**Kick-off: pneumatic soft-finger gripper for small robot arms**

Food packers and moulding shops ask our dealers for a hand that picks fruit, eggs, pastry and small mouldings without marking them. We will make a pneumatic gripper with soft fingers, 500 a year.

**What it must do**
- Carry 0.5 kg, on dry items 20 to 60 mm wide, with a twofold margin against slipping.
- Go from fully open to shut in half a second, up to 20 picks a minute over two shifts.
- Stay within 165 mm below the robot face, 110 mm wide with the fingers open, and 60 mm deep without the hose fitting.
- Weigh no more than 400 g.

**What it fits**
- Robot face: two M10 and two M8 screws on opposite diagonals of a 42 x 35 mm pattern, six M4 screws at (±8, ±20), (22.5, 7) and (-22.5, -7) mm from its middle, and a 6 mm centre pin 5 mm long.
- Air: the customer's valve box gives dry, oil-free air from -80 to +250 kPa, 280 kPa at most. The hose fitting has an M5 thread.
- Dealers add hose and sensor brackets of 1.2 mm sheet, or their own held by M5 screws.

**Where it works**
- Indoors, 5 to 40 °C, wiped with neutral cleaner and not hosed.
- Whatever touches food must meet the food-contact rules.

**Service**
- Worn fingers are changed on the robot with hand keys, in five minutes.
- Dealers will want to put other hands on the same robot mount, at the bench.
- One loose screw must not drop the gripper or any part of it.

We have milling and turning, with sheet metal, casting, plastics and rubber moulding, printing, plating and anodising from regular suppliers, and our own assembly bench.

The designer's answer:

**What the grip asks for**

Half a kilogram weighs 4.9 N. I assume a friction of 0.7 for silicone on a dry skin, so a twofold margin needs 2 x 4.9 / 0.7 = 14 N from all fingertips together. One finger a side would press 7 N on one spot, which is hard on a ripe fruit, and the item could turn about the two contacts. Three fingers in a circle suit an apple but not a pastry roll. I choose two opposed pairs, four fingers at 3.5 N each. The two tips of a pair are about 10 mm apart, middle to middle, so they also stop the item from yawing.

At rest the tips stand 35 mm apart. Pressure shuts them and vacuum opens them, 20 degrees each way, which gives about 72 mm at the open end.

**A finger that bends instead of growing**

Each finger has five hollow folds at its root and is solid beyond them. Air stretches the folds. The gripping wall must not stretch too, or the finger only gets longer, so a strip of silicone-coated glass cloth, 0.3 mm thick, lies in that wall.

The moment comes from pressure on the chamber's section, with the strip as fulcrum. At the first fold that is 0.25 MPa x 183 mm² x 8.6 mm = 0.39 N m, and at the last 0.25 x 150 x 7.6 = 0.29 N m. I estimate 3.8 N at the tip on a 35 mm item. That takes 3.8 N x 61 mm = 0.23 N m at the root, and the rest bends the silicone. A pair is therefore rated at 0.45 N m.

The folds have 0.9 mm walls in silicone of 80 Shore A. Solid webs between the chambers tie flank to flank, so the finger does not balloon: 0.25 MPa x 1.6 / 2.3 mm is about 0.2 MPa in a web.

Moulding decides the rest. A closed bellows would trap its core, because chambers 15 to 17 mm deep cannot empty through a 2.5 mm air hole. So I leave the chambers open on the gripping side, pull a steel core out that way, and bond on a ribbed sole of the same silicone. Both fingers and their cuff are one moulding, injected over an aluminium root clamp.

**Holding and sealing soft rubber**

The cuff's rim is squeezed between the root clamp and a sloping seat on the finger mount. An M3 tension screw pulls the clamp in until its pilot bottoms in a 0.8 mm pocket. The rim with its lip then goes from 2.0 to 1.6 mm, 20%, however hard the screw is turned. Air inside the lip pushes back with about 173 mm² x 0.28 MPa = 48 N, which is little for an M3.

When the fingers press, the clamp wants to tip about its single screw. Two spring pins in its back edge rest in notches in the mount's nose, 10.5 mm from the screw. At the peak of 0.5 N m they share 48 N.

**One air line to four fingers**

The M5 port opens into a slot-shaped plenum in the hub, and drillings lead to a socket on each side. A short coupling tube with two O-rings bridges to each mount. There a gallery along the nose feeds the second finger; it is drilled right through and plugged at both ends. The same mount, turned round, serves the other side.

A finger's chambers hold about 1.1 ml, and everything on board about 7 ml. A swing of 3.3 bar moves some 25 ml of free air, or 3 l/min over half a second. The 2.5 mm drillings are ample; the customer's hose and valve will set the pace. Nothing on board is electric, so there are no cables.

**Fingers off on the robot, hand off at the bench**

Mount and hub in one block would save a joint, but the tension screw leans 36 degrees inward and the hub would cover its head. So each pair of fingers is a module with its mount. A lug slides into a slot across the hub's palm, and two M3 from below hold it. Were there only one and it fell out, nothing but the coupling tube and the slot would hinder the module; so either of the two must hold it alone. Two tips at 3.8 N, 68 mm below the lug's top, give 0.52 N m. With the slot's edge as fulcrum, the screws stand 2.6 and 6.6 mm away, so the nearer one alone would see 200 N, which an M3 can carry.

For other hands on the same robot mount, the hub carries a shank that fits a 16 mm bore in the housing. A set screw alone would hold by friction, and the hand would fall if it slackened. Instead an M3 draw screw through the adapter plate pulls the shank's seat against the housing with 1.5 kN. The seat is 32 mm deep, so it opens only at 1500 N x 16 mm = 24 N m; half a kilogram at the tips, swung sideways at 10 m/s², gives about 0.5 N m. Two M3 keeper screws cross a neck in the shank and catch it after about 0.2 mm if the draw screw works loose. A lock screw on a flat sets the angle. Four jack screws in the housing's corners push the seat away when the hand is to come off.

The plate is 11.5 mm thick, which gives the M10 screws a full diameter of thread. The draw screw's head lies 5.5 mm under the robot face, clear of the 5 mm pin. Two M5 threads for accessories go into the left end, between the robot threads. Two shallow plain holes in the front take no screw. A slit tongue on the housing clamps a 1.2 mm sheet bracket. I allow for sheet 0.08 mm thicker or thinner. A 1.25 mm slit would be 0.03 mm too narrow for the thickest, so it is 1.35 mm wide. On the thinnest, the two M4 screws must bend the tongue in by 0.23 mm. It is 1 mm thick and the screws sit 11 mm above its root, so that takes about 200 MPa, and 6061-T6 yields at 240. The M3 nearer the root only pins the sheet and must not be pulled tight.

**Making 500 a year**

All the metal pieces we make are aluminium 6061-T6. Plate, housing, hub, mounts and root clamps are milled from bar; shank, centring ring and coupling tubes are turned. A casting would still need its bores, seats and threads machined. Outer pieces are anodised against the cleaner, and the bought screws are stainless. The silicone needs proper moulds, to repeat 0.9 mm folds a thousand times a year. Screws, plugs, gaskets, dowels, spring pins and O-rings are standard items.

**Putting it together**

1. Lay the plenum's O-ring and the centring ring on the hub, add the shank, and fit four M3 screws from above.
2. Dowel the plate to the housing. The key for its two M4 screws passes through the empty jack threads; the jack screws follow.
3. Lower this holder over the shank, then fit the draw, keeper and lock screws.
4. Build each finger module aside: bed the strips in the sole, bond it to the finger pair, press in the spring pins, and draw the pair onto its plugged mount with the tension screw on a nylon washer. Then push in the coupling tubes, slide on the modules and fit their M3 screws.

To change fingers, undo two M3, pull the module off sideways and undo its tension screw: two keys in all.

**Check against the brief**

Two changes called for below are not yet in the model: it still has fingers that rest 35 mm apart, and a single screw for each finger pair.

- Payload 0.5 kg: not shown at 35 mm. Held still it is 4 x 3.8 x 0.7 / 4.9 = 2.2 times, too little to spare on an estimated force and an assumed friction. Swung sideways at 10 m/s², the item loads the tips with 7 N, and the margin is 1.5 times. Fingers that rest closer together, as called for next, press harder here too; how much has to be worked out, the friction measured, and the buyer asked what acceleration the margin must cover. Missed at 20 mm, where I expect 3.2 N a tip and so 1.8 times. Before release the fingers must be moulded to rest closer together, so that less of the pressure goes into bending them there; how close has to be worked out, because the 72 mm opening shrinks with it and must still clear 60 mm. At 60 mm, to be tested.
- Items 20 to 60 mm: met by geometry, from tips touching to 72 mm. The pressures that reach those ends are to be tested.
- Half-second stroke, marking of soft goods, and finger life at 20 picks a minute: to be tested.
- Size: met, 147.5 mm high, about 96 mm wide when open, 50 mm deep.
- Mass: met on paper. My first estimate is 320 g and a sum by pieces comes nearer 360 g, against 400 g.
- Robot face, air thread and M5 accessory screws: met.
- Sheet brackets: met for fit, as the 1.35 mm slit leaves 0.07 mm over a sheet of 1.28 mm. How firmly the tongue holds a thin sheet is to be tested.
- Supply to 280 kPa: leak and burst to be tested. The sole's bond is the place to watch.
- Food contact: to be tested. Food-grade silicone is specified, but certificates must also cover the bond.
- Indoor use and wiping: met by anodised aluminium, stainless steel and silicone. 5 to 40 °C: met, as silicone, nylon and the common O-ring rubbers all serve from -15 to 80 °C.
- Finger change on the robot: met with two keys; the five minutes are to be timed.
- Other hands on the same mount: met at the bench only, because the draw screw's head is under the robot face.
- One loose screw: met for the hand as a whole, and for each module, which either of its two M3 holds alone. Missed for the fingers: each finger pair hangs on one M3 tension screw, fitted dry like the mount screws. If it works loose, the seal leaks within a turn, but nothing else holds the fingers. The quick change doesn't justify that: before release each finger pair must get a second screw, either able to hold alone. Room for it beside the air drillings has to be found, and it lengthens the finger change. The manual calls for a weekly check of the mount and tension screws.

When the air is vented the fingers spring back toward a 35 mm gap. That drops a narrower item; a wider one needs vacuum to let it go. A shut valve keeps the grip.

design.py (build123d, millimetres) builds the pieces and their assembly, and ends with product, the parts list, where each made piece names the folder of its shop programs. Its other words: bodies: what moves as one, the first standing still; joins: how the copies of a body hold; joints: a tree, each at 0 in the pose drawn; order: each copy with the way it comes from, and how far; show: about six seconds of the product at work; stands: false if it is held, hung or bolted down; mounted: what a wall, door or bench holds; flexes: a piece that bends as the hinge; part_of: the larger machine; limbs: a latch, tab or flap that bends as part of its piece; yearly: how many are made in a year; spec: the ratings, loads, sizes and flows of such a product; drives: what moves each axis; tools: tool points with their payload.

FILE: design.py
"""Pneumatic soft gripper: two twin silicone bellows fingers on a hub, in a shank housing under an adapter plate."""
import functools
from math import acos, atan2, cos, hypot, radians, sin, tan

from build123d import *


PITCH = {3: 0.5, 4: 0.7, 5: 0.8, 6: 1.0, 8: 1.25, 10: 1.5}
TAP_DRILL = {3: 2.5, 4: 3.3, 5: 4.2, 6: 5.0, 8: 6.8, 10: 8.5}
CLEAR = {3: 3.4, 4: 4.5}
LEAD = 0.4  # lead-in chamfer of bores and spigots
EDGE = 0.3  # broken edges
SQUEEZED = 0.8  # depth of a groove for a 1 mm O-ring cord
GROOVE_W = 1.4
AIR_D = 2.5  # air drillings
PORT = 5  # pneumatic port M5 x 0.8

# Adapter plate: origin in the middle of its underside
PLATE_X, PLATE_Y, PLATE_T, PLATE_CORNER = 56, 50, 11.5, 4
BOLT_X, BOLT_Y = 21, 17.5  # robot face: 2 x M10 and 2 x M8 on 42 x 35
PLATE_THREADS = {
    10: [(BOLT_X, -BOLT_Y), (-BOLT_X, BOLT_Y)],
    8: [(BOLT_X, BOLT_Y), (-BOLT_X, -BOLT_Y)],
    4: [(-22.5, -7), (-8, -20), (8, -20), (22.5, 7), (8, 20), (-8, 20)],
}
PLATE_SINK = 0.8
PILOT_D, PILOT_DEEP = 6, 8.5  # the draw screw's head lies on the floor, 5.5 under the robot face
SIDE_X, SIDE_Z = 18, 6
SIDE_D, SIDE_DEEP = 5, 1.3  # the front holes take no screw: they are plain and end short of the robot threads behind them
ACCESSORY_THREAD, ACCESSORY_DEEP, ACCESSORY_Y = 5, 8, (-0.5, 8.5)  # M5 x 0.8 for a hose or sensor bracket, in the left end between the robot threads
PLATE_SCREW_L, PLATE_SCREW_DEEP = 16, 8.5
DOWEL_D, DOWEL_L, DOWEL_DEEP = 3, 8, 4.5
DOWELS = [(-13, 0), (13, 0)]
DOWEL_SLOT_L, DOWEL_SLOT_W = 5, DOWEL_D + 0.03  # the first dowel locates the plate; the second only clocks it, in a slot along their line
RELIEF_L, RELIEF_W, RELIEF_DEEP, RELIEF_Y = 22, 10, 8, 11  # two pockets over the housing save weight

# Housing: origin in the middle of its underside
HOUSING_X, HOUSING_Y, HOUSING_H, HOUSING_CORNER = 44, 39, 37, 3.5
EAR_T, FLANGE_T = 6, 9
EAR = [(HOUSING_X / 2, 11.5), (20.5, 15), (17, 18.5), (13, HOUSING_Y / 2)]
POST_X, POST_Y, FLUTE_R = 15.5, 13.5, 5  # the flutes are centred on the jack screws
POSTS = [(POST_X, POST_Y), (-POST_X, POST_Y), (-POST_X, -POST_Y), (POST_X, -POST_Y)]
PLATE_SCREWS = POSTS[::2]
CHANNEL_W, CHANNEL_H, CHANNEL_R = 14.5, 23.5, 2.6  # round upright corners
CORE_D, SEAM_H, SEAM_DEEP = 36, 2, 0.4  # the round core that shows in the channels, and the step round its foot
PAD_W, PAD_T, PAD_LOW, PAD_TOP, PAD_SLOPE = 18, 3.5, 19.5, 35, 30
SLIT_W, SLIT_LOW, TONGUE_T = 1.35, 20.5, 1  # takes sheet of 1.12 to 1.28; the M4 screws close the tongue without bending it for good
PAD_HOLES = {4: [(-5.25, 31.5), (5.25, 31.5)], 3: [(0, 25.5)]}
PAD_THREAD_DEEP = 9.5
FRONT_THREAD_Z, RIGHT_THREAD_Z, SMALL_DEEP = 2.5, 26, 5
BORE_D = 16
KEEPER_Y, KEEPER_Z, KEEPER_L = 5, 31.5, 30
KEEPER_RELIEF = 9  # the far ends are opened up for the tap
HEAD_BORE_D, HEAD_BORE_DEEP = 6, 3.2  # for an M3 cap head
LOCK_Z, LOCK_ANGLE, LOCK_L = 14.5, -45, 6
JACK_L = 10  # the jack screws stand on the corners of the shank's seat, and push the shank out of its bore once it is undone

# Shank: origin in the middle of the face that lies on the hub
FLANGE_D, SHANK_FLANGE_T = 39, 1.5
RING_D, RING_BORE, RING_H = 39.5, 37, 4.9
SPIGOT_D, SHANK_SPIGOT_H, HUB_SPIGOT_H = RING_BORE - 0.1, 3.5, 1.5
STEM_D, STEM_L = BORE_D - 0.05, 36.5
NECK_D, NECK_W = 6.4, 3.4
FLAT_DEEP, FLAT_L = 1, 8
SEAT_H, SEAT_R, SEAT_D, SEAT_RISE = 1, 2.5, 47, 1.2  # the seat's corners lie under the jack screws, and rise away from the ring
DRAW_SCREW_L, DRAW_SCREW_DEEP = 12, 9.5  # draws the seat against the housing with 1.5 kN
FLANGE_TOP = SHANK_SPIGOT_H + SHANK_FLANGE_T
BORE_MOUTH = FLANGE_TOP + SEAT_H
FLANGE_SCREW_X, FLANGE_SCREW_Y, FLANGE_SCREW_L, FLANGE_SCREW_GRIP = 13.5, 5, 6, 1.5
FLANGE_SCREWS = [(i * FLANGE_SCREW_X, j * FLANGE_SCREW_Y) for i, j in ((1, 1), (-1, 1), (-1, -1), (1, -1))]

# Hub: origin on its axis, level with the tops of the finger mounts
DISC_H, WAIST_D, WAIST_H = 3.5, 36, 0.5
HUB_TOP = DISC_H + HUB_SPIGOT_H
BARREL_D, BARREL_H, PALM_D, PALM_H, PALM_EDGE, HUB_FLAT = 32, 8.5, 27, 18.5, 0.8, 9.5
BOSS_W, BOSS_Y, BOSS_LOW, BOSS_BLEND, BOSS_EDGE = 9, 20.5, -7, 2.2, 0.6
PORT_Z, PORT_DEEP = -3.25, 7
PLENUM_W, PLENUM_L, PLENUM_LOW, DROP_LOW = 6, 17, -5.5, -13  # two drillings drop from the plenum to the sockets
SEAL_BORE, SEAL_CORD, SEAL_GROOVE_W, SEAL_GROOVE_DEEP = 20, 1.5, 2, 1.2  # O-ring round the plenum
SOCKET_D, SOCKET_DEEP, SOCKET_Y, SOCKET_Z = 6, 4, 6.5, -11.5
TUBE_D, TUBE_L, TUBE_SEAL_AT, TUBE_SEAL_BORE = SOCKET_D - 0.15, 2 * SOCKET_DEEP - 0.2, 2.1, 4.2
SLOT_W, SLOT_Z = 10, -15  # across the palm, for the lugs of the finger mounts
MOUNT_SCREWS = [(2.9, -2.1), (6.9, 2.1)]  # two screws from below hold the right finger module, and either can hold it alone; the left is the same turned round
MOUNT_SCREW_L, MOUNT_SCREW_DEEP = 10, 7

# Finger mount: origin in the middle of the gallery, which is the axis of its nose
NOSE_X, NOSE_R, MOUNT_L, SEAT_ANGLE, HEEL_R = 19, 6, 28, 36, 2
MOUNT_GAP = 0.1  # under the hub's disc, so that the lug seats
MOUNT_BACK, NOSE_Z = HUB_FLAT - NOSE_X, -NOSE_R - MOUNT_GAP
HEEL_Z = MOUNT_BACK * tan(radians(SEAT_ANGLE)) - NOSE_R / cos(radians(SEAT_ANGLE))  # before rounding
LUG_W, LUG_L, LUG_TOP = SLOT_W - 0.3, HUB_FLAT - 0.2, SLOT_Z - NOSE_Z
LUG_LOW = HEEL_Z + HEEL_R / tan(radians(45 - SEAT_ANGLE / 2)) - HEEL_R  # flush with the heel
PLUG_D, PLUG_H, PLUG_L, PLUG_KEY, PLUG_THREAD_DEEP = 9, 1.5, 6, 3, 6.2
GASKET_BORE, GASKET_D, GASKET_T = 5.2, 9, 1  # DIN 7603 A 5 x 9
FEED_X = -1
FEED_SPOT_D, FEED_SPOT_Z = 3, -5.8  # a spot face in the pocket's sloping floor starts each feed hole square, clear of the sealing lip
CROSS_DEEP = FEED_X - MOUNT_BACK - 0.2  # from the socket into the feed hole

# Root clamp, finger pair and sole: origin where the seat leaves the nose, x outward along the seat, z into the mount
CLAMP_X = -5
CLAMP_HOLES = [(-SOCKET_Y, AIR_D), (0, 3), (SOCKET_Y, AIR_D)]  # air to each finger, and the tension screw's thread
POCKET_W, POCKET_L, POCKET_DEEP, PILOT_PLAY = 5, 19.5, 0.8, 0.15
CLAMP_BACK, CLAMP_L, CLAMP_T, CLAMP_R = 7.1, 24, 4, 3  # the plate fills the cuff from the sole to the back
RIM_T, LIP_H, LIP_W, LIP_OFF = 1.6, 0.4, 1.2, 0.5  # the seat presses the lip flat, 20% of lip and rim
STAY_D, STAY_L, NOTCH_D, NOTCH_TOP = 1.5, 10, 2.5, 5.5  # pins that prop the back of the root clamp against notches in the nose
STAY_X, STAY_Y = 5.5, 8.5
STAYS = [(STAY_X, -STAY_Y), (STAY_X, STAY_Y)]
TENSION_SEAT, TENSION_BORE_D, TENSION_L, WASHER_T = 9.6, 7.5, 14, 0.5
CUFF_H, CUFF_BACK, CUFF_Y, CUFF_WAIST_Y, CUFF_R, CUFF_EDGE = 7, 8.2, 14.8, 13.7, 3.5, 0.7
CUFF_SWEEP, CUFF_RIB_T = 12, 2.5  # the back of the cuff sweeps up round the nose
FINGER_TOP = -4
GRIP_X, GRIP_KNEE_Z, GRIP_KNEE_R = -12, -29, 20  # the gripping side
BACK_X, BACK_KNEE, BACK_KNEE_R = 6.6, (2.6, -36), 22
TIP, TIP_R = (-42.3, -58.3), 5
OUTER_Y, SLIT_Y = (13.4, 9.8), (2.1, 0.6)  # a finger's flanks at its top and at its tip
FINGER_R, RIB_R = 3.6, 3.8
RIBS, RIB_T, RIB_FIRST, RIB_PITCH, RIB_TILT, RIB_FAN = 5, 2.8, -9.4, 3.9, 1, 2
RIB_GRIP, RIB_BACK, RIB_SIDE = 2.3, 1.8, 0.8
# Each rib is a fold round a chamber of its own. Between the chambers solid webs tie flank to flank; beyond the last the finger is solid
WALL, CHAMBER_T, CHAMBER_IN = 0.9, 1.6, 0.3  # for silicone of 80 Shore A
WEB_SIDE, WEB_BACK, WEB_R, VALLEY_R = 1.7, 0.4, 2, 0.4
SOLE_X, SOLE_END, KEEL_X = -10.5, -30, -8.7  # a bonded sole lets the core out; the valleys stop short of it and leave a land for the bond
CONDUIT = 2.2  # through the webs
STRIP_W, STRIP_T, STRIP_L, STRIP_Y, STRIP_TOP, STRIP_PLAY = 6.5, 0.3, 28, 7.1, -1, 0.2  # in a recess of the sole

# Heights in the product
Z_PLATE_TOP = 147.5
Z_PLATE = Z_PLATE_TOP - PLATE_T
Z_HOUSING = Z_PLATE - HOUSING_H
Z_SHANK = Z_HOUSING - BORE_MOUTH
Z_HUB = Z_SHANK - HUB_TOP
Z_NOSE = Z_HUB + NOSE_Z

UP, DOWN = (0, 0, 1), (0, 0, -1)
ON_BASE = (Align.CENTER, Align.CENTER, Align.MIN)
SEAT = Rot(0, -SEAT_ANGLE, 0) * Pos(0, 0, -NOSE_R)  # the finger's frame in the mount's
LOCK_WAY = Vector(cos(radians(LOCK_ANGLE)), sin(radians(LOCK_ANGLE)), 0)


def drill_depth(size, thread):
    """Full-diameter depth of the tap drill under a blind thread."""
    return thread + 1.5 * PITCH[size] + 0.1


def point(d):
    """Length of a 140 degree drill point."""
    return d / 2 * tan(radians(20))


def turned(outline):
    """A solid of revolution about z from (radius, z) corners."""
    with BuildPart() as part:
        with BuildSketch(Plane.XZ):
            Polygon(*outline, align=None)
        revolve(axis=Axis.Z)
    return part.part


def hole(at, way, d, depth, lead=0.0, tip=0.0):
    """Cuts a hole from a point along a direction, with a lead-in chamfer and a drill point."""
    mouth = [(d / 2 + lead, 0), (d / 2, lead)] if lead else [(d / 2, 0)]
    add(Plane(at, z_dir=way) * turned([(0, 0), *mouth, (d / 2, depth), (0, depth + tip)]), mode=Mode.SUBTRACT)


def blind_thread(at, way, size, depth, lead=0.0):
    """Cuts a blind thread with the tap drill's hole under it."""
    hole(at, way, size, depth, lead)
    hole(at, way, TAP_DRILL[size], drill_depth(size, depth), tip=point(TAP_DRILL[size]))


def make_adapter_plate():
    with BuildPart() as plate:
        with BuildSketch() as outline:
            Rectangle(PLATE_X, PLATE_Y)
            chamfer(outline.vertices(), PLATE_CORNER)
        extrude(amount=PLATE_T)
        chamfer(plate.edges().filter_by(Plane.XY), EDGE)
        for size, places in PLATE_THREADS.items():
            for x, y in places:
                hole((x, y, PLATE_T), DOWN, size, PLATE_T, PLATE_SINK)
        hole((0, 0, PLATE_T), DOWN, PILOT_D, PILOT_DEEP, LEAD)
        hole((0, 0, PLATE_T), DOWN, CLEAR[3], PLATE_T)
        for x in (-SIDE_X, SIDE_X):
            hole((x, -PLATE_Y / 2, SIDE_Z), (0, 1, 0), SIDE_D, SIDE_DEEP, PLATE_SINK, point(SIDE_D))
        for y in ACCESSORY_Y:
            blind_thread((-PLATE_X / 2, y, SIDE_Z), (1, 0, 0), ACCESSORY_THREAD, ACCESSORY_DEEP, EDGE)
        for x, y in PLATE_SCREWS:
            blind_thread((x, y, 0), UP, 4, PLATE_SCREW_DEEP, EDGE)
        hole((*DOWELS[0], 0), UP, DOWEL_D, DOWEL_DEEP + 0.5, EDGE, point(DOWEL_D))
        with BuildSketch():
            with Locations(DOWELS[1]):
                SlotOverall(DOWEL_SLOT_L, DOWEL_SLOT_W)
        extrude(amount=DOWEL_DEEP, mode=Mode.SUBTRACT)
        chamfer(plate.edges(Select.LAST).group_by(Axis.Z)[0], EDGE)
        with BuildSketch():
            with Locations((0, -RELIEF_Y), (0, RELIEF_Y)):
                SlotOverall(RELIEF_L, RELIEF_W)
        extrude(amount=RELIEF_DEEP, mode=Mode.SUBTRACT)
    return plate.part


def channel_outline(core):
    """The right hose channel from below, round a core of that diameter; it runs on past the housing's side."""
    with BuildSketch() as channel:
        Rectangle(HOUSING_X, CHANNEL_W, align=(Align.MIN, Align.CENTER))
        Circle(core / 2, mode=Mode.SUBTRACT)
        fillet(channel.vertices().group_by(Axis.X)[0], CHANNEL_R)
    return channel.sketch


def make_housing():
    front, right = -HOUSING_Y / 2, HOUSING_X / 2
    with BuildPart() as housing:
        with BuildSketch() as outline:
            Rectangle(HOUSING_X, HOUSING_Y)
            chamfer(outline.vertices(), HOUSING_CORNER)
        extrude(amount=HOUSING_H)
        with BuildSketch():  # faceted ears
            Polygon(*EAR[::-1], (right, -front), align=None)
            mirror(about=Plane.YZ)
            mirror(about=Plane.XZ)
        extrude(amount=EAR_T, dir=UP, mode=Mode.SUBTRACT)
        with BuildSketch(Plane.XY.offset(EAR_T)):  # corner flutes
            with GridLocations(2 * (POST_X + 2 * FLUTE_R), 2 * (POST_Y + 2 * FLUTE_R), 2, 2):
                RectangleRounded(6 * FLUTE_R, 6 * FLUTE_R, FLUTE_R)
        extrude(amount=HOUSING_H - FLANGE_T - EAR_T, mode=Mode.SUBTRACT)
        for core, height in ((CORE_D, CHANNEL_H), (CORE_D - 2 * SEAM_DEEP, SEAM_H)):  # hose channels
            with BuildSketch():
                add(channel_outline(core))
                mirror(about=Plane.YZ)
            extrude(amount=height, dir=UP, mode=Mode.SUBTRACT)
        with BuildSketch(Plane.YZ):  # pad with the tongue that clamps a sheet bracket
            face = front - PAD_T
            Polygon((front, PAD_LOW - PAD_T * tan(radians(PAD_SLOPE))), (front, PAD_TOP), (face, PAD_TOP), (face, PAD_LOW), align=None)
            with Locations((face + TONGUE_T, SLIT_LOW)):
                Rectangle(SLIT_W, PAD_TOP, align=Align.MIN, mode=Mode.SUBTRACT)
        extrude(amount=PAD_W / 2, both=True)
        for size, places in PAD_HOLES.items():
            for x, z in places:
                hole((x, face, z), (0, 1, 0), CLEAR[size], TONGUE_T, LEAD)
                blind_thread((x, face, z), (0, 1, 0), size, PAD_THREAD_DEEP)
        blind_thread((0, front, FRONT_THREAD_Z), (0, 1, 0), 3, SMALL_DEEP)
        blind_thread((right, 0, RIGHT_THREAD_Z), (-1, 0, 0), 3, SMALL_DEEP)
        hole((0, 0, 0), UP, BORE_D, HOUSING_H, 2 * LEAD)
        for y in (-KEEPER_Y, KEEPER_Y):
            hole((right, y, KEEPER_Z), (-1, 0, 0), HEAD_BORE_D, HEAD_BORE_DEEP)
            hole((right, y, KEEPER_Z), (-1, 0, 0), CLEAR[3], right)
            hole((-right, y, KEEPER_Z), (1, 0, 0), 3, right)
            hole((-right, y, KEEPER_Z), (1, 0, 0), CLEAR[3], KEEPER_RELIEF, tip=point(CLEAR[3]))
        hole(Vector(0, 0, LOCK_Z), LOCK_WAY, 5, hypot(POST_X, POST_Y))
        for x, y in POSTS:
            hole((x, y, 0), UP, 5, EAR_T)
        for x, y in PLATE_SCREWS:
            hole((x, y, HOUSING_H), DOWN, CLEAR[4], FLANGE_T)
        for x, y in DOWELS:
            hole((x, y, HOUSING_H), DOWN, DOWEL_D, DOWEL_DEEP + 0.5, EDGE, point(DOWEL_D))
    return housing.part


def seat_outline():
    """The face of the shank that lies on the housing."""
    with BuildSketch() as seat:
        RectangleRounded(2 * (POST_X + SEAT_R), 2 * (POST_Y + SEAT_R), SEAT_R)
    return seat.sketch


def shank_outline():
    """(radius, z) of the turned blank, from the face on the hub up to the stem's end."""
    spigot, seat, stem, top = SPIGOT_D / 2, SEAT_D / 2, STEM_D / 2, BORE_MOUTH + STEM_L
    return [(spigot - EDGE, 0), (spigot, EDGE), (spigot, SHANK_SPIGOT_H), (FLANGE_D / 2, SHANK_SPIGOT_H), (seat, SHANK_SPIGOT_H + SEAT_RISE),
            (seat, BORE_MOUTH), (stem, BORE_MOUTH), (stem, top - 2 * LEAD), (stem - 2 * LEAD, top)]


def make_shank():
    top = BORE_MOUTH + STEM_L
    with BuildPart() as shank:
        Cylinder(FLANGE_D / 2, FLANGE_TOP, align=ON_BASE)
        extrude(seat_outline(), top)
        with BuildSketch(Plane.XZ):
            Polygon((0, 0), *shank_outline(), (0, top), align=None)
            with Locations((NECK_D / 2, BORE_MOUTH + KEEPER_Z)):  # neck between the keeper screws, which catch the hand if it works loose
                Rectangle(STEM_D, NECK_W, align=(Align.MIN, Align.CENTER), mode=Mode.SUBTRACT)
        revolve(axis=Axis.Z, mode=Mode.INTERSECT)
        with BuildSketch(Plane(LOCK_WAY * (BORE_D / 2 - FLAT_DEEP) + (0, 0, BORE_MOUTH + LOCK_Z), x_dir=UP, z_dir=LOCK_WAY)):
            Rectangle(FLAT_L, STEM_D)  # flat for the lock screw
        extrude(amount=FLAT_DEEP, mode=Mode.SUBTRACT)
        blind_thread((0, 0, top), DOWN, 3, DRAW_SCREW_DEEP, EDGE)
        for x, y in FLANGE_SCREWS:
            hole((x, y, BORE_MOUTH), DOWN, HEAD_BORE_D, BORE_MOUTH - FLANGE_SCREW_GRIP)
            hole((x, y, BORE_MOUTH), DOWN, CLEAR[3], BORE_MOUTH)
    return shank.part


def make_centring_ring():
    with BuildPart() as ring:
        with BuildSketch():
            Circle(RING_D / 2)
            Circle(RING_BORE / 2, mode=Mode.SUBTRACT)
        extrude(amount=RING_H)
        chamfer(ring.edges().filter_by(GeomType.CIRCLE), EDGE)
    return ring.part


def hub_outline():
    """(radius, z) of the disc, from its top face down to the waist."""
    spigot, disc, waist = SPIGOT_D / 2, FLANGE_D / 2, WAIST_D / 2
    return [(spigot - EDGE, HUB_TOP), (spigot, HUB_TOP - EDGE), (spigot, DISC_H), (disc - EDGE, DISC_H), (disc, DISC_H - EDGE),
            (disc, WAIST_H + disc - waist), (waist, WAIST_H)]


def boss_outline():
    """The port's boss from above, out from the hub's axis."""
    with BuildSketch() as boss:
        Rectangle(BOSS_W, BOSS_Y, align=(Align.CENTER, Align.MAX))
        chamfer(boss.vertices().group_by(Axis.Y)[0], BOSS_EDGE)
    return boss.sketch


def make_hub():
    with BuildPart() as hub:
        with BuildSketch() as barrel:  # barrel with the port boss blended in
            Circle(BARREL_D / 2)
            add(boss_outline())
            fillet(barrel.vertices().group_by(Axis.Y)[2], BOSS_BLEND)
        extrude(amount=BOSS_LOW)
        with BuildSketch():
            Circle(BARREL_D / 2)
        extrude(amount=-BARREL_H)
        with BuildSketch():
            Circle(PALM_D / 2)
        extrude(amount=-PALM_H)
        chamfer(hub.edges().group_by(Axis.Z)[0], PALM_EDGE)
        with BuildSketch():  # flats for the finger mounts
            Rectangle(2 * HUB_FLAT, 3 * BOSS_Y)
        extrude(amount=-PALM_H, mode=Mode.INTERSECT)
        with BuildSketch(Plane.XZ):
            Polygon((0, 0), (WAIST_D / 2, 0), *hub_outline()[::-1], (0, HUB_TOP), align=None)
            with Locations(((SEAL_BORE + SEAL_CORD) / 2, HUB_TOP)):
                Rectangle(SEAL_GROOVE_W, 2 * SEAL_GROOVE_DEEP, mode=Mode.SUBTRACT)
        revolve(axis=Axis.Z)
        extrude(boss_outline(), WAIST_H)
        with BuildSketch(Plane.XY.offset(SLOT_Z)):
            Rectangle(PALM_D, SLOT_W)
        extrude(amount=-PALM_H - SLOT_Z, mode=Mode.SUBTRACT)
        with BuildSketch(Plane.XY.offset(PLENUM_LOW)):
            SlotOverall(PLENUM_L, PLENUM_W, rotation=90)
        extrude(amount=HUB_TOP - PLENUM_LOW, mode=Mode.SUBTRACT)
        hole((0, -BOSS_Y, PORT_Z), (0, 1, 0), PORT, PORT_DEEP, EDGE)
        hole((0, -BOSS_Y, PORT_Z), (0, 1, 0), TAP_DRILL[PORT], BOSS_Y)
        for side in (1, -1):
            mouth = (side * HUB_FLAT, -side * SOCKET_Y, SOCKET_Z)
            hole(mouth, (-side, 0, 0), SOCKET_D, SOCKET_DEEP, LEAD)
            hole(mouth, (-side, 0, 0), AIR_D, HUB_FLAT)
            hole((0, side * SOCKET_Y, PLENUM_LOW), DOWN, AIR_D, PLENUM_LOW - DROP_LOW, tip=point(AIR_D))
            for x, y in MOUNT_SCREWS:
                blind_thread((side * x, side * y, SLOT_Z), UP, 3, MOUNT_SCREW_DEEP, EDGE)
        for x, y in FLANGE_SCREWS:
            hole((x, y, HUB_TOP), DOWN, 3, HUB_TOP)
    return hub.part


def mount_outline():
    """The mount's wedge from the front, with its nose and heel rounded."""
    with BuildSketch() as wedge:
        Polygon((MOUNT_BACK, HEEL_Z), (NOSE_R / tan(radians(SEAT_ANGLE / 2)), NOSE_R), (MOUNT_BACK, NOSE_R), align=None)
        fillet(wedge.vertices().sort_by(Axis.X)[-1], NOSE_R)
        fillet(wedge.vertices().sort_by(Axis.Y)[0], HEEL_R)
    return wedge.sketch


def make_finger_mount():
    seat = Plane(SEAT)
    with BuildPart() as mount:
        with BuildSketch(Plane.XZ):
            add(mount_outline())
        extrude(amount=MOUNT_L / 2, both=True)
        chamfer(mount.edges().filter_by(Plane.XZ), EDGE)
        with BuildSketch(Plane.XY.offset(LUG_LOW)) as lug:  # lug that slides into the palm's slot
            with Locations((MOUNT_BACK - LUG_L, 0)):
                Rectangle(LUG_L + HEEL_R, LUG_W, align=(Align.MIN, Align.CENTER))
            chamfer(lug.vertices().group_by(Axis.X)[0], 2 * LEAD)
        extrude(amount=LUG_TOP - LUG_LOW)
        for x, y in MOUNT_SCREWS:
            hole((x - NOSE_X, y, LUG_LOW), UP, CLEAR[3], LUG_TOP - LUG_LOW)
        with BuildSketch(seat):  # pocket for the root clamp's pilot
            with Locations((CLAMP_X, 0)):
                SlotOverall(POCKET_L, POCKET_W, rotation=90)
        extrude(amount=POCKET_DEEP, mode=Mode.SUBTRACT)
        hole((0, -MOUNT_L / 2, 0), (0, 1, 0), TAP_DRILL[PORT], MOUNT_L)  # gallery
        for side in (1, -1):
            hole((0, side * MOUNT_L / 2, 0), (0, -side, 0), PORT, PLUG_THREAD_DEEP, EDGE)
            hole((FEED_X, side * SOCKET_Y, FEED_SPOT_Z), DOWN, FEED_SPOT_D, NOSE_R)
            hole((FEED_X, side * SOCKET_Y, FEED_SPOT_Z), UP, AIR_D, -FEED_SPOT_Z)
        mouth = (MOUNT_BACK, -SOCKET_Y, SOCKET_Z - NOSE_Z)
        hole(mouth, (1, 0, 0), SOCKET_D, SOCKET_DEEP, LEAD)
        hole(mouth, (1, 0, 0), AIR_D, CROSS_DEEP, tip=point(AIR_D))
        hole(seat.from_local_coords((CLAMP_X, 0, 0)), seat.z_dir, CLEAR[3], TENSION_SEAT)
        hole(seat.from_local_coords((CLAMP_X, 0, TENSION_SEAT)), seat.z_dir, TENSION_BORE_D, 2 * NOSE_R)
        for x, y in STAYS:
            hole(seat.from_local_coords((x, y, 0)), seat.z_dir, NOTCH_D, NOTCH_TOP)
    return mount.part


def make_coupling_tube():
    with BuildPart() as tube:
        with BuildSketch(Plane.XZ) as wall:
            with Locations((AIR_D / 2, 0)):
                Rectangle((TUBE_D - AIR_D) / 2, TUBE_L, align=(Align.MIN, Align.CENTER))
            chamfer(wall.vertices().group_by(Axis.X)[-1], EDGE)
            with Locations(*[(SOCKET_D / 2, z) for z in (-TUBE_SEAL_AT, TUBE_SEAL_AT)]):
                Rectangle(2 * SQUEEZED, GROOVE_W, mode=Mode.SUBTRACT)
        revolve(axis=Axis.Z)
    return tube.part


def clamp_outline():
    with BuildSketch() as plate:
        with Locations((SOLE_X, 0)):
            Rectangle(CLAMP_BACK - SOLE_X, CLAMP_L, align=(Align.MIN, Align.CENTER))
        fillet(plate.vertices().group_by(Axis.X)[-1], CLAMP_R)
    return plate.sketch


def pilot_outline(grow=0):
    """The root clamp's pilot, or a line at that distance round it."""
    with BuildSketch() as pilot:
        with Locations((CLAMP_X, 0)):
            SlotOverall(POCKET_L - PILOT_PLAY + 2 * grow, POCKET_W - PILOT_PLAY + 2 * grow, rotation=90)
    return pilot.sketch


def clamp_blank():
    """The root clamp without its holes. Its pilot bottoms in the mount and so limits the squeeze of the rim."""
    with BuildPart() as blank:
        with BuildSketch(Plane.XY.offset(-RIM_T)):
            add(clamp_outline())
        extrude(amount=-CLAMP_T)
        with BuildSketch(Plane.XY.offset(-RIM_T)):
            add(pilot_outline())
        extrude(amount=RIM_T + POCKET_DEEP)
        chamfer(blank.edges().group_by(Axis.Z)[-1], EDGE)
    return blank.part


def make_root_clamp():
    with BuildPart() as clamp:
        add(clamp_blank())
        for y, d in CLAMP_HOLES:
            hole((CLAMP_X, y, POCKET_DEEP), DOWN, d, POCKET_DEEP + RIM_T + CLAMP_T)
        for x, y in STAYS:
            hole((x, y, -RIM_T), DOWN, STAY_D, STAY_L - NOTCH_TOP - RIM_T)
    return clamp.part


def tip_tangent(knee, side):
    """Where the straight from a knee meets the round of the tip."""
    dx, dz = knee[0] - TIP[0], knee[1] - TIP[1]
    angle = atan2(dz, dx) + side * acos(TIP_R / hypot(dx, dz))
    return TIP[0] + TIP_R * cos(angle), TIP[1] + TIP_R * sin(angle)


GRIP_END, BACK_END = tip_tangent((GRIP_X, GRIP_KNEE_Z), 1), tip_tangent(BACK_KNEE, -1)
FINGER_END = TIP[1] - TIP_R


def flank(ends, z):
    """The y of a finger's tapered flank at the height z."""
    return ends[0] + (ends[1] - ends[0]) * (z - FINGER_TOP) / (FINGER_END - FINGER_TOP)


def finger_body():
    """One finger without its ribs and valleys."""
    with BuildPart() as body:
        with BuildSketch(Plane.XZ):
            with BuildLine():
                FilletPolyline((GRIP_X, 0), (GRIP_X, GRIP_KNEE_Z), GRIP_END, radius=GRIP_KNEE_R)
                ThreePointArc(GRIP_END, (TIP[0] - TIP_R, TIP[1]), BACK_END)
                FilletPolyline(BACK_END, BACK_KNEE, (back_x(0), 0), radius=BACK_KNEE_R)
                Line((back_x(0), 0), (GRIP_X, 0))
            make_face()
        extrude(amount=CUFF_Y, both=True)
        with BuildSketch(Plane.YZ):
            heights = (FINGER_END - 1, FINGER_TOP)
            Polygon(*[(flank(OUTER_Y, z), z) for z in heights], *[(flank(SLIT_Y, z), z) for z in heights[::-1]], align=None)
        extrude(amount=2 * TIP[0], both=True, mode=Mode.INTERSECT)
        fillet([e for e in body.edges() if abs(e.tangent_at(0.5).Y) < 0.5 and e.center().Z < FINGER_TOP - 1], FINGER_R)
    return body.part


def back_x(z):
    """The x of a finger's straight back, above the knee."""
    return BACK_X + (BACK_KNEE[0] - BACK_X) * (z - FINGER_TOP) / (BACK_KNEE[1] - FINGER_TOP)


def station(k):
    """The plane of rib k, x out from the gripping side, and there the finger's depth and flanks. The ribs fan out; halves of k are the webs."""
    z, tilt = RIB_FIRST - k * RIB_PITCH, RIB_TILT + k * RIB_FAN
    drop = (back_x(z) - GRIP_X) * tan(radians(tilt))
    depth = (back_x(z - drop) - GRIP_X) / cos(radians(tilt))
    return Plane(Pos(GRIP_X, 0, z) * Rot(0, tilt, 0)), depth, flank(SLIT_Y, z - drop / 2), flank(OUTER_Y, z - drop / 2)


def slab(plane, x0, x1, y0, y1, corner, thick, round_rim=True):
    """A plate with round corners about a plane: a rib, a web or a chamber."""
    with BuildPart() as plate:
        with BuildSketch():
            with Locations(((x0 + x1) / 2, (y0 + y1) / 2)):
                RectangleRounded(x1 - x0, y1 - y0, corner)
        extrude(amount=thick / 2, both=True)
        if round_rim:
            fillet(plate.edges().filter_by(Plane.XY), thick / 2 - 0.1)
    return plane * plate.part


def rib(k):
    plane, depth, y0, y1 = station(k)
    return slab(plane, -RIB_GRIP, depth + RIB_BACK, y0 - RIB_SIDE, y1 + RIB_SIDE, RIB_R, RIB_T)


def web(k):
    """The web over rib k."""
    plane, depth, y0, y1 = station(k - 0.5)
    return slab(plane, SOLE_X - GRIP_X - 1, depth - WEB_BACK, y0 + WEB_SIDE, y1 - WEB_SIDE, WEB_R, RIB_T, round_rim=False)


def chamber(k):
    """The hollow of rib k: its middle, between the webs and open toward the sole."""
    plane, depth, y0, y1 = station(k)
    middle, fold = WEB_SIDE + CHAMBER_IN, WALL - RIB_SIDE
    return [slab(plane, -1, depth - WEB_BACK - CHAMBER_IN, y0 + middle, y1 - middle, WEB_R, CHAMBER_T),
            slab(plane, SOLE_X - GRIP_X - WALL / 2, depth + RIB_BACK - WALL, y0 + fold, y1 - fold, RIB_R - WALL, RIB_T - 2 * WALL)]


def above_cuff():
    """What lies over the cuff's top: flat on the seat, then swept up toward the back."""
    with BuildPart() as above:
        with BuildSketch(Plane.XZ) as side:
            with Locations((CUFF_SWEEP, 0)):
                Rectangle(3 * CUFF_SWEEP, 2 * CUFF_SWEEP, align=(Align.MAX, Align.MIN))
            fillet(side.vertices().group_by(Axis.Y)[0].sort_by(Axis.X)[-1], CUFF_SWEEP)
        extrude(amount=2 * CUFF_Y, both=True)
    return above.part


def cuff():
    with BuildPart() as block:
        with BuildSketch(Plane.XY.offset(-CUFF_H)) as plan:
            Polygon((GRIP_X - 0.2, -CUFF_WAIST_Y), (CUFF_BACK, -CUFF_Y), (CUFF_BACK, CUFF_Y), (GRIP_X - 0.2, CUFF_WAIST_Y), align=None)
            fillet(plan.vertices(), CUFF_R)
        extrude(amount=2 * CUFF_H)
        add(above_cuff(), mode=Mode.SUBTRACT)
        fillet(block.edges().filter_by(Axis.Z, reverse=True), CUFF_EDGE)
    return block.part


@functools.cache
def finger_skin():
    """The outside of a finger pair with its sole, as one solid."""
    last = station(RIBS - 1)[0]
    with BuildPart() as finger:  # the solid end, and the keel along the gripping side
        add(finger_body())
        with BuildSketch(Plane.XZ):
            ends = [last.from_local_coords((x - GRIP_X, 0, 0)) for x in (KEEL_X, 2 * CUFF_BACK)]
            Polygon(*[(p.X, p.Z) for p in ends], *[(p.X, 0) for p in ends[::-1]], align=None)
        extrude(amount=CUFF_Y, both=True, mode=Mode.SUBTRACT)
    with BuildPart() as skin:
        add([cuff(), *[rib(k) for k in range(RIBS)]])
        add([web(k) for k in range(RIBS)])
        fillet(skin.edges(Select.NEW), VALLEY_R)
        add(finger.part)
        split(bisect_by=Plane.XZ, keep=Keep.BOTTOM)
        mirror(about=Plane.XZ)
        for z in (-CUFF_RIB_T / 2, RIB_FIRST + RIB_PITCH):  # two ribs run out into the cuff's flanks
            add(slab(Plane.XY.offset(z), GRIP_X - RIB_GRIP, CUFF_BACK - CUFF_R, EDGE - CUFF_Y, CUFF_Y - EDGE, CUFF_R, CUFF_RIB_T))
    return skin.part


def sole_zone():
    """The corner of the finger pair that is the sole."""
    with BuildPart() as zone:
        with Locations((SOLE_X, 0, SOLE_END)):
            Box(CUFF_Y, 3 * CUFF_Y, CUFF_H - SOLE_END, align=(Align.MAX, Align.CENTER, Align.MIN))
    return zone.part


@functools.cache
def finger_room():
    """The air space of a finger pair: in each finger a conduit from the root clamp through five chambers, all open toward the sole."""
    top, front = -RIM_T - CLAMP_T, SOLE_X - 1
    first, last, feed = RIB_FIRST, station(RIBS - 1)[0].from_local_coords((SOLE_X - GRIP_X, 0, 0)).Z, CLAMP_X + AIR_D / 2 + EDGE
    with BuildPart() as room:
        with BuildSketch(Plane.XZ.offset(-SOCKET_Y)):
            Polygon((front, top), (front, last), (SOLE_X + CONDUIT, last), (SOLE_X + CONDUIT, first), (feed, first), (feed, top), align=None)
        extrude(amount=CONDUIT / 2, both=True)
        add([hollow for k in range(RIBS) for hollow in chamber(k)])
        mirror(about=Plane.XZ)
    return room.part


def sealing_lip():
    with BuildPart() as lip:  # drawn as moulded, though the seat presses it flat
        with BuildSketch():
            add(pilot_outline(LIP_OFF + LIP_W))
            add(pilot_outline(LIP_OFF), mode=Mode.SUBTRACT)
        extrude(amount=LIP_H)
        chamfer(lip.edges().group_by(Axis.Z)[-1], EDGE)
    return lip.part


def make_finger_pair():
    """Cuff, bellows and ends of two fingers, moulded over the root clamp."""
    skin, room = finger_skin(), finger_room()
    with BuildPart() as pair:
        add([skin, sealing_lip()])
        for cut in (sole_zone(), room, clamp_blank()):
            add(cut, mode=Mode.SUBTRACT)
        for x, y in STAYS:
            hole((x, y, NOTCH_TOP), DOWN, STAY_D, NOTCH_TOP + RIM_T)
    return pair.part


STRIPS = [Pos(SOLE_X, y, STRIP_TOP) for y in (-STRIP_Y, STRIP_Y)]


def make_strain_strip():
    """Fabric that keeps the gripping wall from stretching and ties it to the root clamp; origin at its upper end."""
    with BuildPart() as strip:
        Box(STRIP_T, STRIP_W, STRIP_L, align=(Align.MAX, Align.CENTER, Align.MAX))
    return strip.part


def make_finger_sole():
    """The ribbed gripping wall of both bellows, with a recess for each strain strip."""
    skin = finger_skin()
    with BuildPart() as sole:
        add(skin)
        add(sole_zone(), mode=Mode.INTERSECT)
        with Locations(*[place * Pos(0, 0, -STRIP_L / 2) for place in STRIPS]):
            Box(2 * STRIP_T, STRIP_W + STRIP_PLAY, STRIP_L + STRIP_PLAY, mode=Mode.SUBTRACT)
    return sole.part


def hex_socket(top, key, depth):
    with BuildSketch(Plane.XY.offset(top)) as socket:
        RegularPolygon(key / 2, 6, major_radius=False)
    extrude(socket.sketch, amount=-depth, mode=Mode.SUBTRACT)


def make_cap_screw(size, length):
    """M3 to ISO 4762, M4 with the low head of DIN 7984."""
    head, high, key = {3: (5.5, 3, 2.5), 4: (7, 2.8, 2.5)}[size]
    with BuildPart() as screw:
        Cylinder(head / 2, high, align=ON_BASE)
        Cylinder(size / 2, length, align=(Align.CENTER, Align.CENTER, Align.MAX))
        ends = screw.edges().group_by(Axis.Z)
        chamfer(ends[0] + ends[-1], size / 10)
        hex_socket(high, key, 0.55 * size)
    return screw.part


def make_button_screw(length):
    """ISO 7380 M3."""
    size, head, high, key = 3, 5.7, 1.65, 2
    with BuildPart() as screw:
        Cylinder(head / 2, high, align=ON_BASE)
        Cylinder(size / 2, length, align=(Align.CENTER, Align.CENTER, Align.MAX))
        fillet(screw.edges().group_by(Axis.Z)[-1], 0.8 * high)
        chamfer(screw.edges().group_by(Axis.Z)[0], size / 10)
        hex_socket(high, key, 0.65 * high)
    return screw.part


def make_set_screw(length, hollow=False):
    """M5 to ISO 4026; a hollow one has its socket right through, and takes the key at either end."""
    with BuildPart() as screw:
        Cylinder(2.5, length, align=(Align.CENTER, Align.CENTER, Align.MAX))
        ends = screw.edges().group_by(Axis.Z)
        chamfer(ends[0] + ends[-1] if hollow else ends[0], 0.5 if hollow else 0.6)
        hex_socket(0, 2.5, length if hollow else 0.39 * length)
    return screw.part


def make_plug():
    """An M5 socket screw with an extra-low head."""
    with BuildPart() as plug:
        Cylinder(PLUG_D / 2, PLUG_H, align=ON_BASE)
        Cylinder(PORT / 2, PLUG_L, align=(Align.CENTER, Align.CENTER, Align.MAX))
        fillet(plug.edges().group_by(Axis.Z)[-1], 0.8)
        chamfer(plug.edges().group_by(Axis.Z)[0], 0.5)
        hex_socket(PLUG_H, PLUG_KEY, 2)
        hole((0, 0, PLUG_H), DOWN, PLUG_KEY - 0.2, 1, 2 * LEAD)
    return plug.part


def make_washer(bore, outside, thick):
    with BuildPart() as washer:
        with BuildSketch():
            Circle(outside / 2)
            Circle(bore / 2, mode=Mode.SUBTRACT)
        extrude(amount=thick)
    return washer.part


def make_pin(d, length, bore=0):
    """A dowel to ISO 2338, or with a bore a spring pin to ISO 8752."""
    with BuildPart() as pin:  # the spring pin is drawn closed up in its hole and without its slit
        Cylinder(d / 2, length, align=ON_BASE)
        chamfer(pin.edges().filter_by(GeomType.CIRCLE), d / 10)
        if bore:
            hole((0, 0, 0), UP, bore, length)
    return pin.part


def make_o_ring(bore, cord):
    with BuildPart() as ring:
        Torus((bore + cord) / 2, cord / 2)  # drawn round, though its groove squeezes it by 20%
    return ring.part

SIDES = [Rot(0, 0, 0), Rot(0, 0, 180)]  # the right and the left finger module
MOUNTS = [side * Pos(NOSE_X, 0, Z_NOSE) for side in SIDES]
ROOTS = [mount * SEAT for mount in MOUNTS]
TUBES = [side * Pos(HUB_FLAT, -SOCKET_Y, Z_HUB + SOCKET_Z) * Rot(0, 90, 0) for side in SIDES]
PLUG_SEATS = [mount * Rot(turn, 0, 0) * Pos(0, 0, MOUNT_L / 2) for mount in MOUNTS for turn in (90, -90)]

if __name__ == "__main__":
    finger_mount, root_clamp = make_finger_mount(), make_root_clamp()
    finger_pair, finger_sole, strain_strip = make_finger_pair(), make_finger_sole(), make_strain_strip()
    coupling_tube, tube_seal, plug, gasket = make_coupling_tube(), make_o_ring(TUBE_SEAL_BORE, 1), make_plug(), make_washer(GASKET_BORE, GASKET_D, GASKET_T)
    assembly = Compound(children=[
        Location((0, 0, Z_PLATE)) * make_adapter_plate(),  # Adapter plate-1
        Location((0, 0, Z_HOUSING)) * make_housing(),  # Housing-1
        Location((0, 0, Z_SHANK)) * make_shank(),  # Shank-1
        Location((0, 0, Z_HUB + DISC_H)) * make_centring_ring(),  # Centring ring-1
        Location((0, 0, Z_HUB)) * make_hub(),  # Hub-1
        *[place * finger_mount for place in MOUNTS],  # Finger mount
        *[place * finger_pair for place in ROOTS],  # Finger pair
        *[place * finger_sole for place in ROOTS],  # Finger sole
        *[root * place * strain_strip for root in ROOTS for place in STRIPS],  # Strain strip
        *[place * root_clamp for place in ROOTS],  # Root clamp
        *[place * coupling_tube for place in TUBES],  # Coupling tube
        *[place * Pos(0, 0, z) * tube_seal for place in TUBES for z in (-TUBE_SEAL_AT, TUBE_SEAL_AT)],  # Tube seal
        Location((0, 0, Z_SHANK - SEAL_GROOVE_DEEP / 2)) * make_o_ring(SEAL_BORE, SEAL_CORD),  # Plenum seal-1
        *[place * gasket for place in PLUG_SEATS],  # Plug gasket
        *[place * Pos(0, 0, GASKET_T) * plug for place in PLUG_SEATS],  # Plug
        *[root * Pos(x, y, NOTCH_TOP - STAY_L) * make_pin(STAY_D, STAY_L, 0.6 * STAY_D) for root in ROOTS for x, y in STAYS],  # Stay pin
        *[root * Pos(CLAMP_X, 0, TENSION_SEAT) * make_washer(3.2, 7, WASHER_T) for root in ROOTS],  # Sealing washer
        *[root * Pos(CLAMP_X, 0, TENSION_SEAT + WASHER_T) * make_button_screw(TENSION_L) for root in ROOTS],  # Tension screw
        *[side * Pos(x, y, Z_NOSE + LUG_LOW) * Rot(180, 0, 0) * make_cap_screw(3, MOUNT_SCREW_L) for side in SIDES for x, y in MOUNT_SCREWS],  # Mount screw
        *[Pos(x, y, Z_SHANK + FLANGE_SCREW_GRIP) * make_cap_screw(3, FLANGE_SCREW_L) for x, y in FLANGE_SCREWS],  # Flange screw
        Location((0, 0, Z_PLATE_TOP - PILOT_DEEP)) * make_cap_screw(3, DRAW_SCREW_L),  # Draw screw-1
        *[Pos(HOUSING_X / 2 - HEAD_BORE_DEEP, y, Z_HOUSING + KEEPER_Z) * Rot(0, 90, 0) * make_cap_screw(3, KEEPER_L) for y in (-KEEPER_Y, KEEPER_Y)],  # Keeper screw
        Plane(LOCK_WAY * (BORE_D / 2 - FLAT_DEEP + LOCK_L) + (0, 0, Z_HOUSING + LOCK_Z), z_dir=LOCK_WAY).location * make_set_screw(LOCK_L),  # Lock screw-1
        *[Pos(x, y, Z_HOUSING) * Rot(180, 0, 0) * make_set_screw(JACK_L, hollow=True) for x, y in POSTS],  # Jack screw
        *[Pos(x, y, Z_PLATE - DOWEL_L / 2) * make_pin(DOWEL_D, DOWEL_L) for x, y in DOWELS],  # Dowel
        *[Pos(x, y, Z_PLATE - FLANGE_T) * Rot(180, 0, 0) * make_cap_screw(4, PLATE_SCREW_L) for x, y in PLATE_SCREWS],  # Plate screw
    ])

# A bellows bends all along its length. Half of the bend is a hinge where it leaves the cuff, half a limb where it ends
OPEN, SHUT = -10, 10  # degrees at each place: the tips are 72 apart at -75 kPa, and meet at +95 kPa
ROOT_BEND = (KEEL_X, 0, -CUFF_H)
RIB_BEND = (CLAMP_X, 0, SOLE_END - 0.5)
PRESSURE = 2.5  # bar, at work
PAIRS = {"right fingers": 1, "left fingers": 2}
CURLS = {"right front curl": ("right fingers", -1), "right rear curl": ("right fingers", 1), "left rear curl": ("left fingers", -1), "left front curl": ("left fingers", 1)}
BLACK, STEEL, SILICONE = "#17181a anodised aluminium", "blackened steel", "#e2e0cc translucent silicone"


def made(folder, finish=BLACK, material="aluminium 6061-T6"):
    return {"folder": folder, "material": material, "finish": finish}


def bought_screw(name, size=0, length=0):
    """A bought screw of black-oxided stainless steel; one with a size lists its own thread."""
    thread = {"male": True, "d": size, "pitch": PITCH.get(size), "from": [0, 0, 0], "to": [0, 0, -length]}
    return {"bought": name, "material": "stainless steel 304", "finish": STEEL, **({"threads": [thread]} if size else {})}


def module_steps(n):
    """Finger module 1 (right) or 2 (left) is built aside and fitted last.
    Worn fingers are changed with the gripper on the robot: two mount screws free the module, and its tension screw the fingers."""
    s, a, b = 3 - 2 * n, 2 * n - 1, 2 * n
    into, out = Plane(ROOTS[n - 1]).z_dir, Plane(ROOTS[n - 1]).x_dir
    return [
        {"group": f"sole {n}", "steps": [
            {"put": [f"Finger sole-{n}"]},
            {"put": [f"Strain strip-{a}", f"Strain strip-{b}"], "from": out, "travel": 5}]},
        {"group": f"fingers {n}", "steps": [
            {"put": [f"Root clamp-{n}"]},
            {"put": [f"Finger pair-{n}"], "from": out, "travel": 30},
            {"put": [f"@sole {n}"], "from": -out, "travel": 15},  # bonded in a jig with a thin film of uncured silicone, and cured
            {"put": [f"Stay pin-{a}", f"Stay pin-{b}"], "from": into, "travel": 12}]},
        {"group": f"module {n}", "steps": [
            {"put": [f"Finger mount-{n}"]},
            *[{"put": [f"{piece}-{k}"], "from": [0, y, 0], "travel": 10} for k, y in ((a, -s), (b, s)) for piece in ("Plug gasket", "Plug")],
            {"put": [f"@fingers {n}"], "from": -into, "travel": 15},
            {"put": [f"Sealing washer-{n}"], "from": into, "travel": 15},
            {"put": [f"Tension screw-{n}"], "from": into, "travel": 25}]},
        {"group": f"coupling {n}", "steps": [
            {"put": [f"Coupling tube-{n}"]},
            {"put": [f"Tube seal-{a}"], "from": [-s, 0, 0], "travel": 5},
            {"put": [f"Tube seal-{b}"], "from": [s, 0, 0], "travel": 5}]},
        {"put": [f"@coupling {n}"], "from": [s, 0, 0], "travel": 20},
        {"put": [f"@module {n}"], "from": [s, 0, 0], "travel": 25},
        {"put": [f"Mount screw-{a}"], "from": DOWN, "travel": 90},
        {"put": [f"Mount screw-{b}"], "from": DOWN, "travel": 90},
    ]


def bend(pair, at):
    """Place, axis and range of a bend of that finger pair; positive shuts."""
    root = Plane(ROOTS[PAIRS[pair] - 1])
    return {"at": root.from_local_coords(at), "axis": root.y_dir, "range": [OPEN, SHUT]}


def all_fingers(angle, seconds):
    return {"move": dict.fromkeys([*PAIRS, *CURLS], angle), "seconds": seconds}


product = {
    "name": "Pneumatic soft finger gripper",
    "yearly": 500,
    "pieces": {
        "Adapter plate": made("adapter_plate"),
        "Housing": made("housing"),
        "Shank": made("shank"),
        "Centring ring": made("centring_ring", "#1488e6 anodised aluminium"),
        "Hub": made("hub"),
        "Finger mount": made("finger_mount"),
        "Root clamp": made("root_clamp"),
        "Coupling tube": made("coupling_tube", "aluminium"),
        "Finger pair": made("finger_pair", SILICONE, "silicone"),  # food grade, 80 Shore A
        "Finger sole": made("finger_sole", SILICONE, "silicone"),  # the same
        "Strain strip": made("strain_strip", "white fabric", "fabric"),  # silicone-coated glass cloth
        "Tube seal": {"bought": f"ORING {TUBE_SEAL_BORE}x1"},
        "Plenum seal": {"bought": f"ORING {SEAL_BORE}x{SEAL_CORD}"},
        "Plug gasket": {"bought": f"sealing ring DIN 7603 A {PORT} x {GASKET_D} x {GASKET_T}", "material": "PA6", "finish": "black plastic"},
        "Plug": bought_screw(f"extra-low-head socket screw M{PORT}x{PLUG_L}", PORT, PLUG_L),
        "Stay pin": {"bought": f"spring pin ISO 8752 {STAY_D} x {STAY_L}, stainless", "material": "stainless steel", "finish": "stainless steel"},
        "Sealing washer": {"bought": "NYLON M3"},
        "Tension screw": {"bought": f"ISO7380 M3x{TENSION_L}", "material": "stainless steel 304", "finish": "stainless steel"},
        "Mount screw": bought_screw(f"ISO4762 M3x{MOUNT_SCREW_L}"),
        "Flange screw": bought_screw(f"ISO4762 M3x{FLANGE_SCREW_L}"),
        "Draw screw": bought_screw(f"ISO4762 M3x{DRAW_SCREW_L}"),
        "Keeper screw": bought_screw(f"ISO4762 M3x{KEEPER_L}"),
        "Lock screw": bought_screw(f"ISO4026 M5x{LOCK_L}"),
        "Jack screw": bought_screw(f"hollow-lock set screw M5x{JACK_L}, socket right through, with locking patch", 5, JACK_L),
        "Dowel": {"bought": f"ISO2338 {DOWEL_D}x{DOWEL_L}", "material": "stainless steel 304", "finish": "stainless steel"},  # h8, captive between housing and plate
        "Plate screw": bought_screw(f"low-head socket screw DIN 7984 M4x{PLATE_SCREW_L}", 4, PLATE_SCREW_L),
    },
    "bodies": {"frame": ["Adapter plate-1"], **{pair: [f"Finger pair-{n}", f"Finger sole-{n}", f"Strain strip-{2 * n - 1}", f"Strain strip-{2 * n}"] for pair, n in PAIRS.items()}},
    "joins": [
        *[[f"Finger pair-{n}", f"Root clamp-{n}", "overmould"] for n in PAIRS.values()],
        *[[f"Finger sole-{n}", f"Finger pair-{n}", "glue"] for n in PAIRS.values()],  # with uncured silicone, which also beds the strips in their recesses
        *[[f"Stay pin-{k}", f"Root clamp-{(k + 1) // 2}", "press"] for k in range(1, 5)],
    ],
    "joints": [{"name": pair, "type": "hinge", "on": "frame", "moves": pair, **bend(pair, ROOT_BEND), "flexes": f"Finger pair-{n}"} for pair, n in PAIRS.items()],
    "limbs": [{"name": name, "of": f"Finger pair-{PAIRS[pair]}", **bend(pair, RIB_BEND),
               "box": [[TIP[0] - 2 * TIP_R, min(0, s * CUFF_Y), FINGER_END - 1], [CUFF_BACK, max(0, s * CUFF_Y), RIB_BEND[2]]]} for name, (pair, s) in CURLS.items()],
    # Supply: dry air from -80 to +250 kPa (280 at most) at the hub's M5 port. Valves and controller stand apart; nothing on board is electric.
    # At 250 kPa a tip presses with 3.8 N on a 35 mm item and 3.2 N on one of 20 mm; a pair gives 2 x 3.8 N x 61 mm = 0.46 N m.
    "drives": [{"joint": pair, "by": [f"Root clamp-{n}", f"Finger pair-{n}"], "rated": 0.45, "peak": 0.5, "speed": 100} for pair, n in PAIRS.items()],
    # Four tips at 3.8 N hold 0.5 kg from a friction of 0.33, and with a twofold margin at 0.7.
    "tools": [{"on": f"Finger pair-{n}", "at": [x, 0, 10], "payload_kg": 0.5} for n, x in ((1, 18), (2, -18))],
    # The screws of shank, housing and plate go in with medium threadlocker; mount and tension screws go in dry.
    "order": [
        {"put": ["Hub-1"]},
        {"put": ["Plenum seal-1"], "from": UP, "travel": 10},
        {"put": ["Centring ring-1"], "from": UP, "travel": 10},
        {"put": ["Shank-1"], "from": UP, "travel": 10},
        {"put": [f"Flange screw-{k}" for k in range(1, 5)], "from": UP, "travel": 60},
        {"group": "holder", "steps": [
            {"put": ["Housing-1"]},
            {"put": ["Dowel-1", "Dowel-2"], "from": UP, "travel": 10},
            {"put": ["Adapter plate-1"], "from": UP, "travel": 10},
            # The driver passes through the empty threads of the ears.
            *[{"put": [f"Plate screw-{k}"], "path": [[0, 0, -PLATE_SCREW_L - 1], [x, y, 0]]} for k, (x, y) in enumerate(PLATE_SCREWS, 1)],
            # The jack screws are driven in from below until flush; later an L-key reaches their upper ends in the flutes.
            {"put": [f"Jack screw-{k}" for k in range(1, 5)], "from": DOWN, "travel": 15}]},
        {"put": ["@holder"], "from": UP, "travel": 45},
        {"put": ["Draw screw-1"], "from": UP, "travel": 25},
        {"put": ["Keeper screw-1", "Keeper screw-2"], "from": [1, 0, 0], "travel": 40},
        {"put": ["Lock screw-1"], "from": LOCK_WAY, "travel": 25},
        *module_steps(1),
        *module_steps(2),
    ],
    "show": [all_fingers(OPEN, 1.2), all_fingers(SHUT, 1.5), all_fingers(SHUT, 0.8), all_fingers(OPEN, 1.5), all_fingers(0, 1)],
    "stands": False,
    "mounted": ["Adapter plate-1"],
    "part_of": "robot arm",
    "spec": {
        "grams": 320,
        "size": [87, PLATE_Y, Z_PLATE_TOP],
        "mates": [["Hub-1", "M5"], ["Adapter plate-1", "M10"], ["Adapter plate-1", "M8"]],
        "flows": [{"of": "air", "bar": PRESSURE, "in": [0, 1 - BOSS_Y, Z_HUB + PORT_Z], "out": Plane(root).from_local_coords((SOLE_X + CONDUIT / 2, y, RIB_FIRST - (RIBS - 1.25) * RIB_PITCH)), "bore": 2}
                  for root in ROOTS for y in (-SOCKET_Y, SOCKET_Y)],
        "loads": [{"in": copy, "bar": PRESSURE} for copy in ("Hub-1", "Finger pair-1", "Finger pair-2")],
    },
}
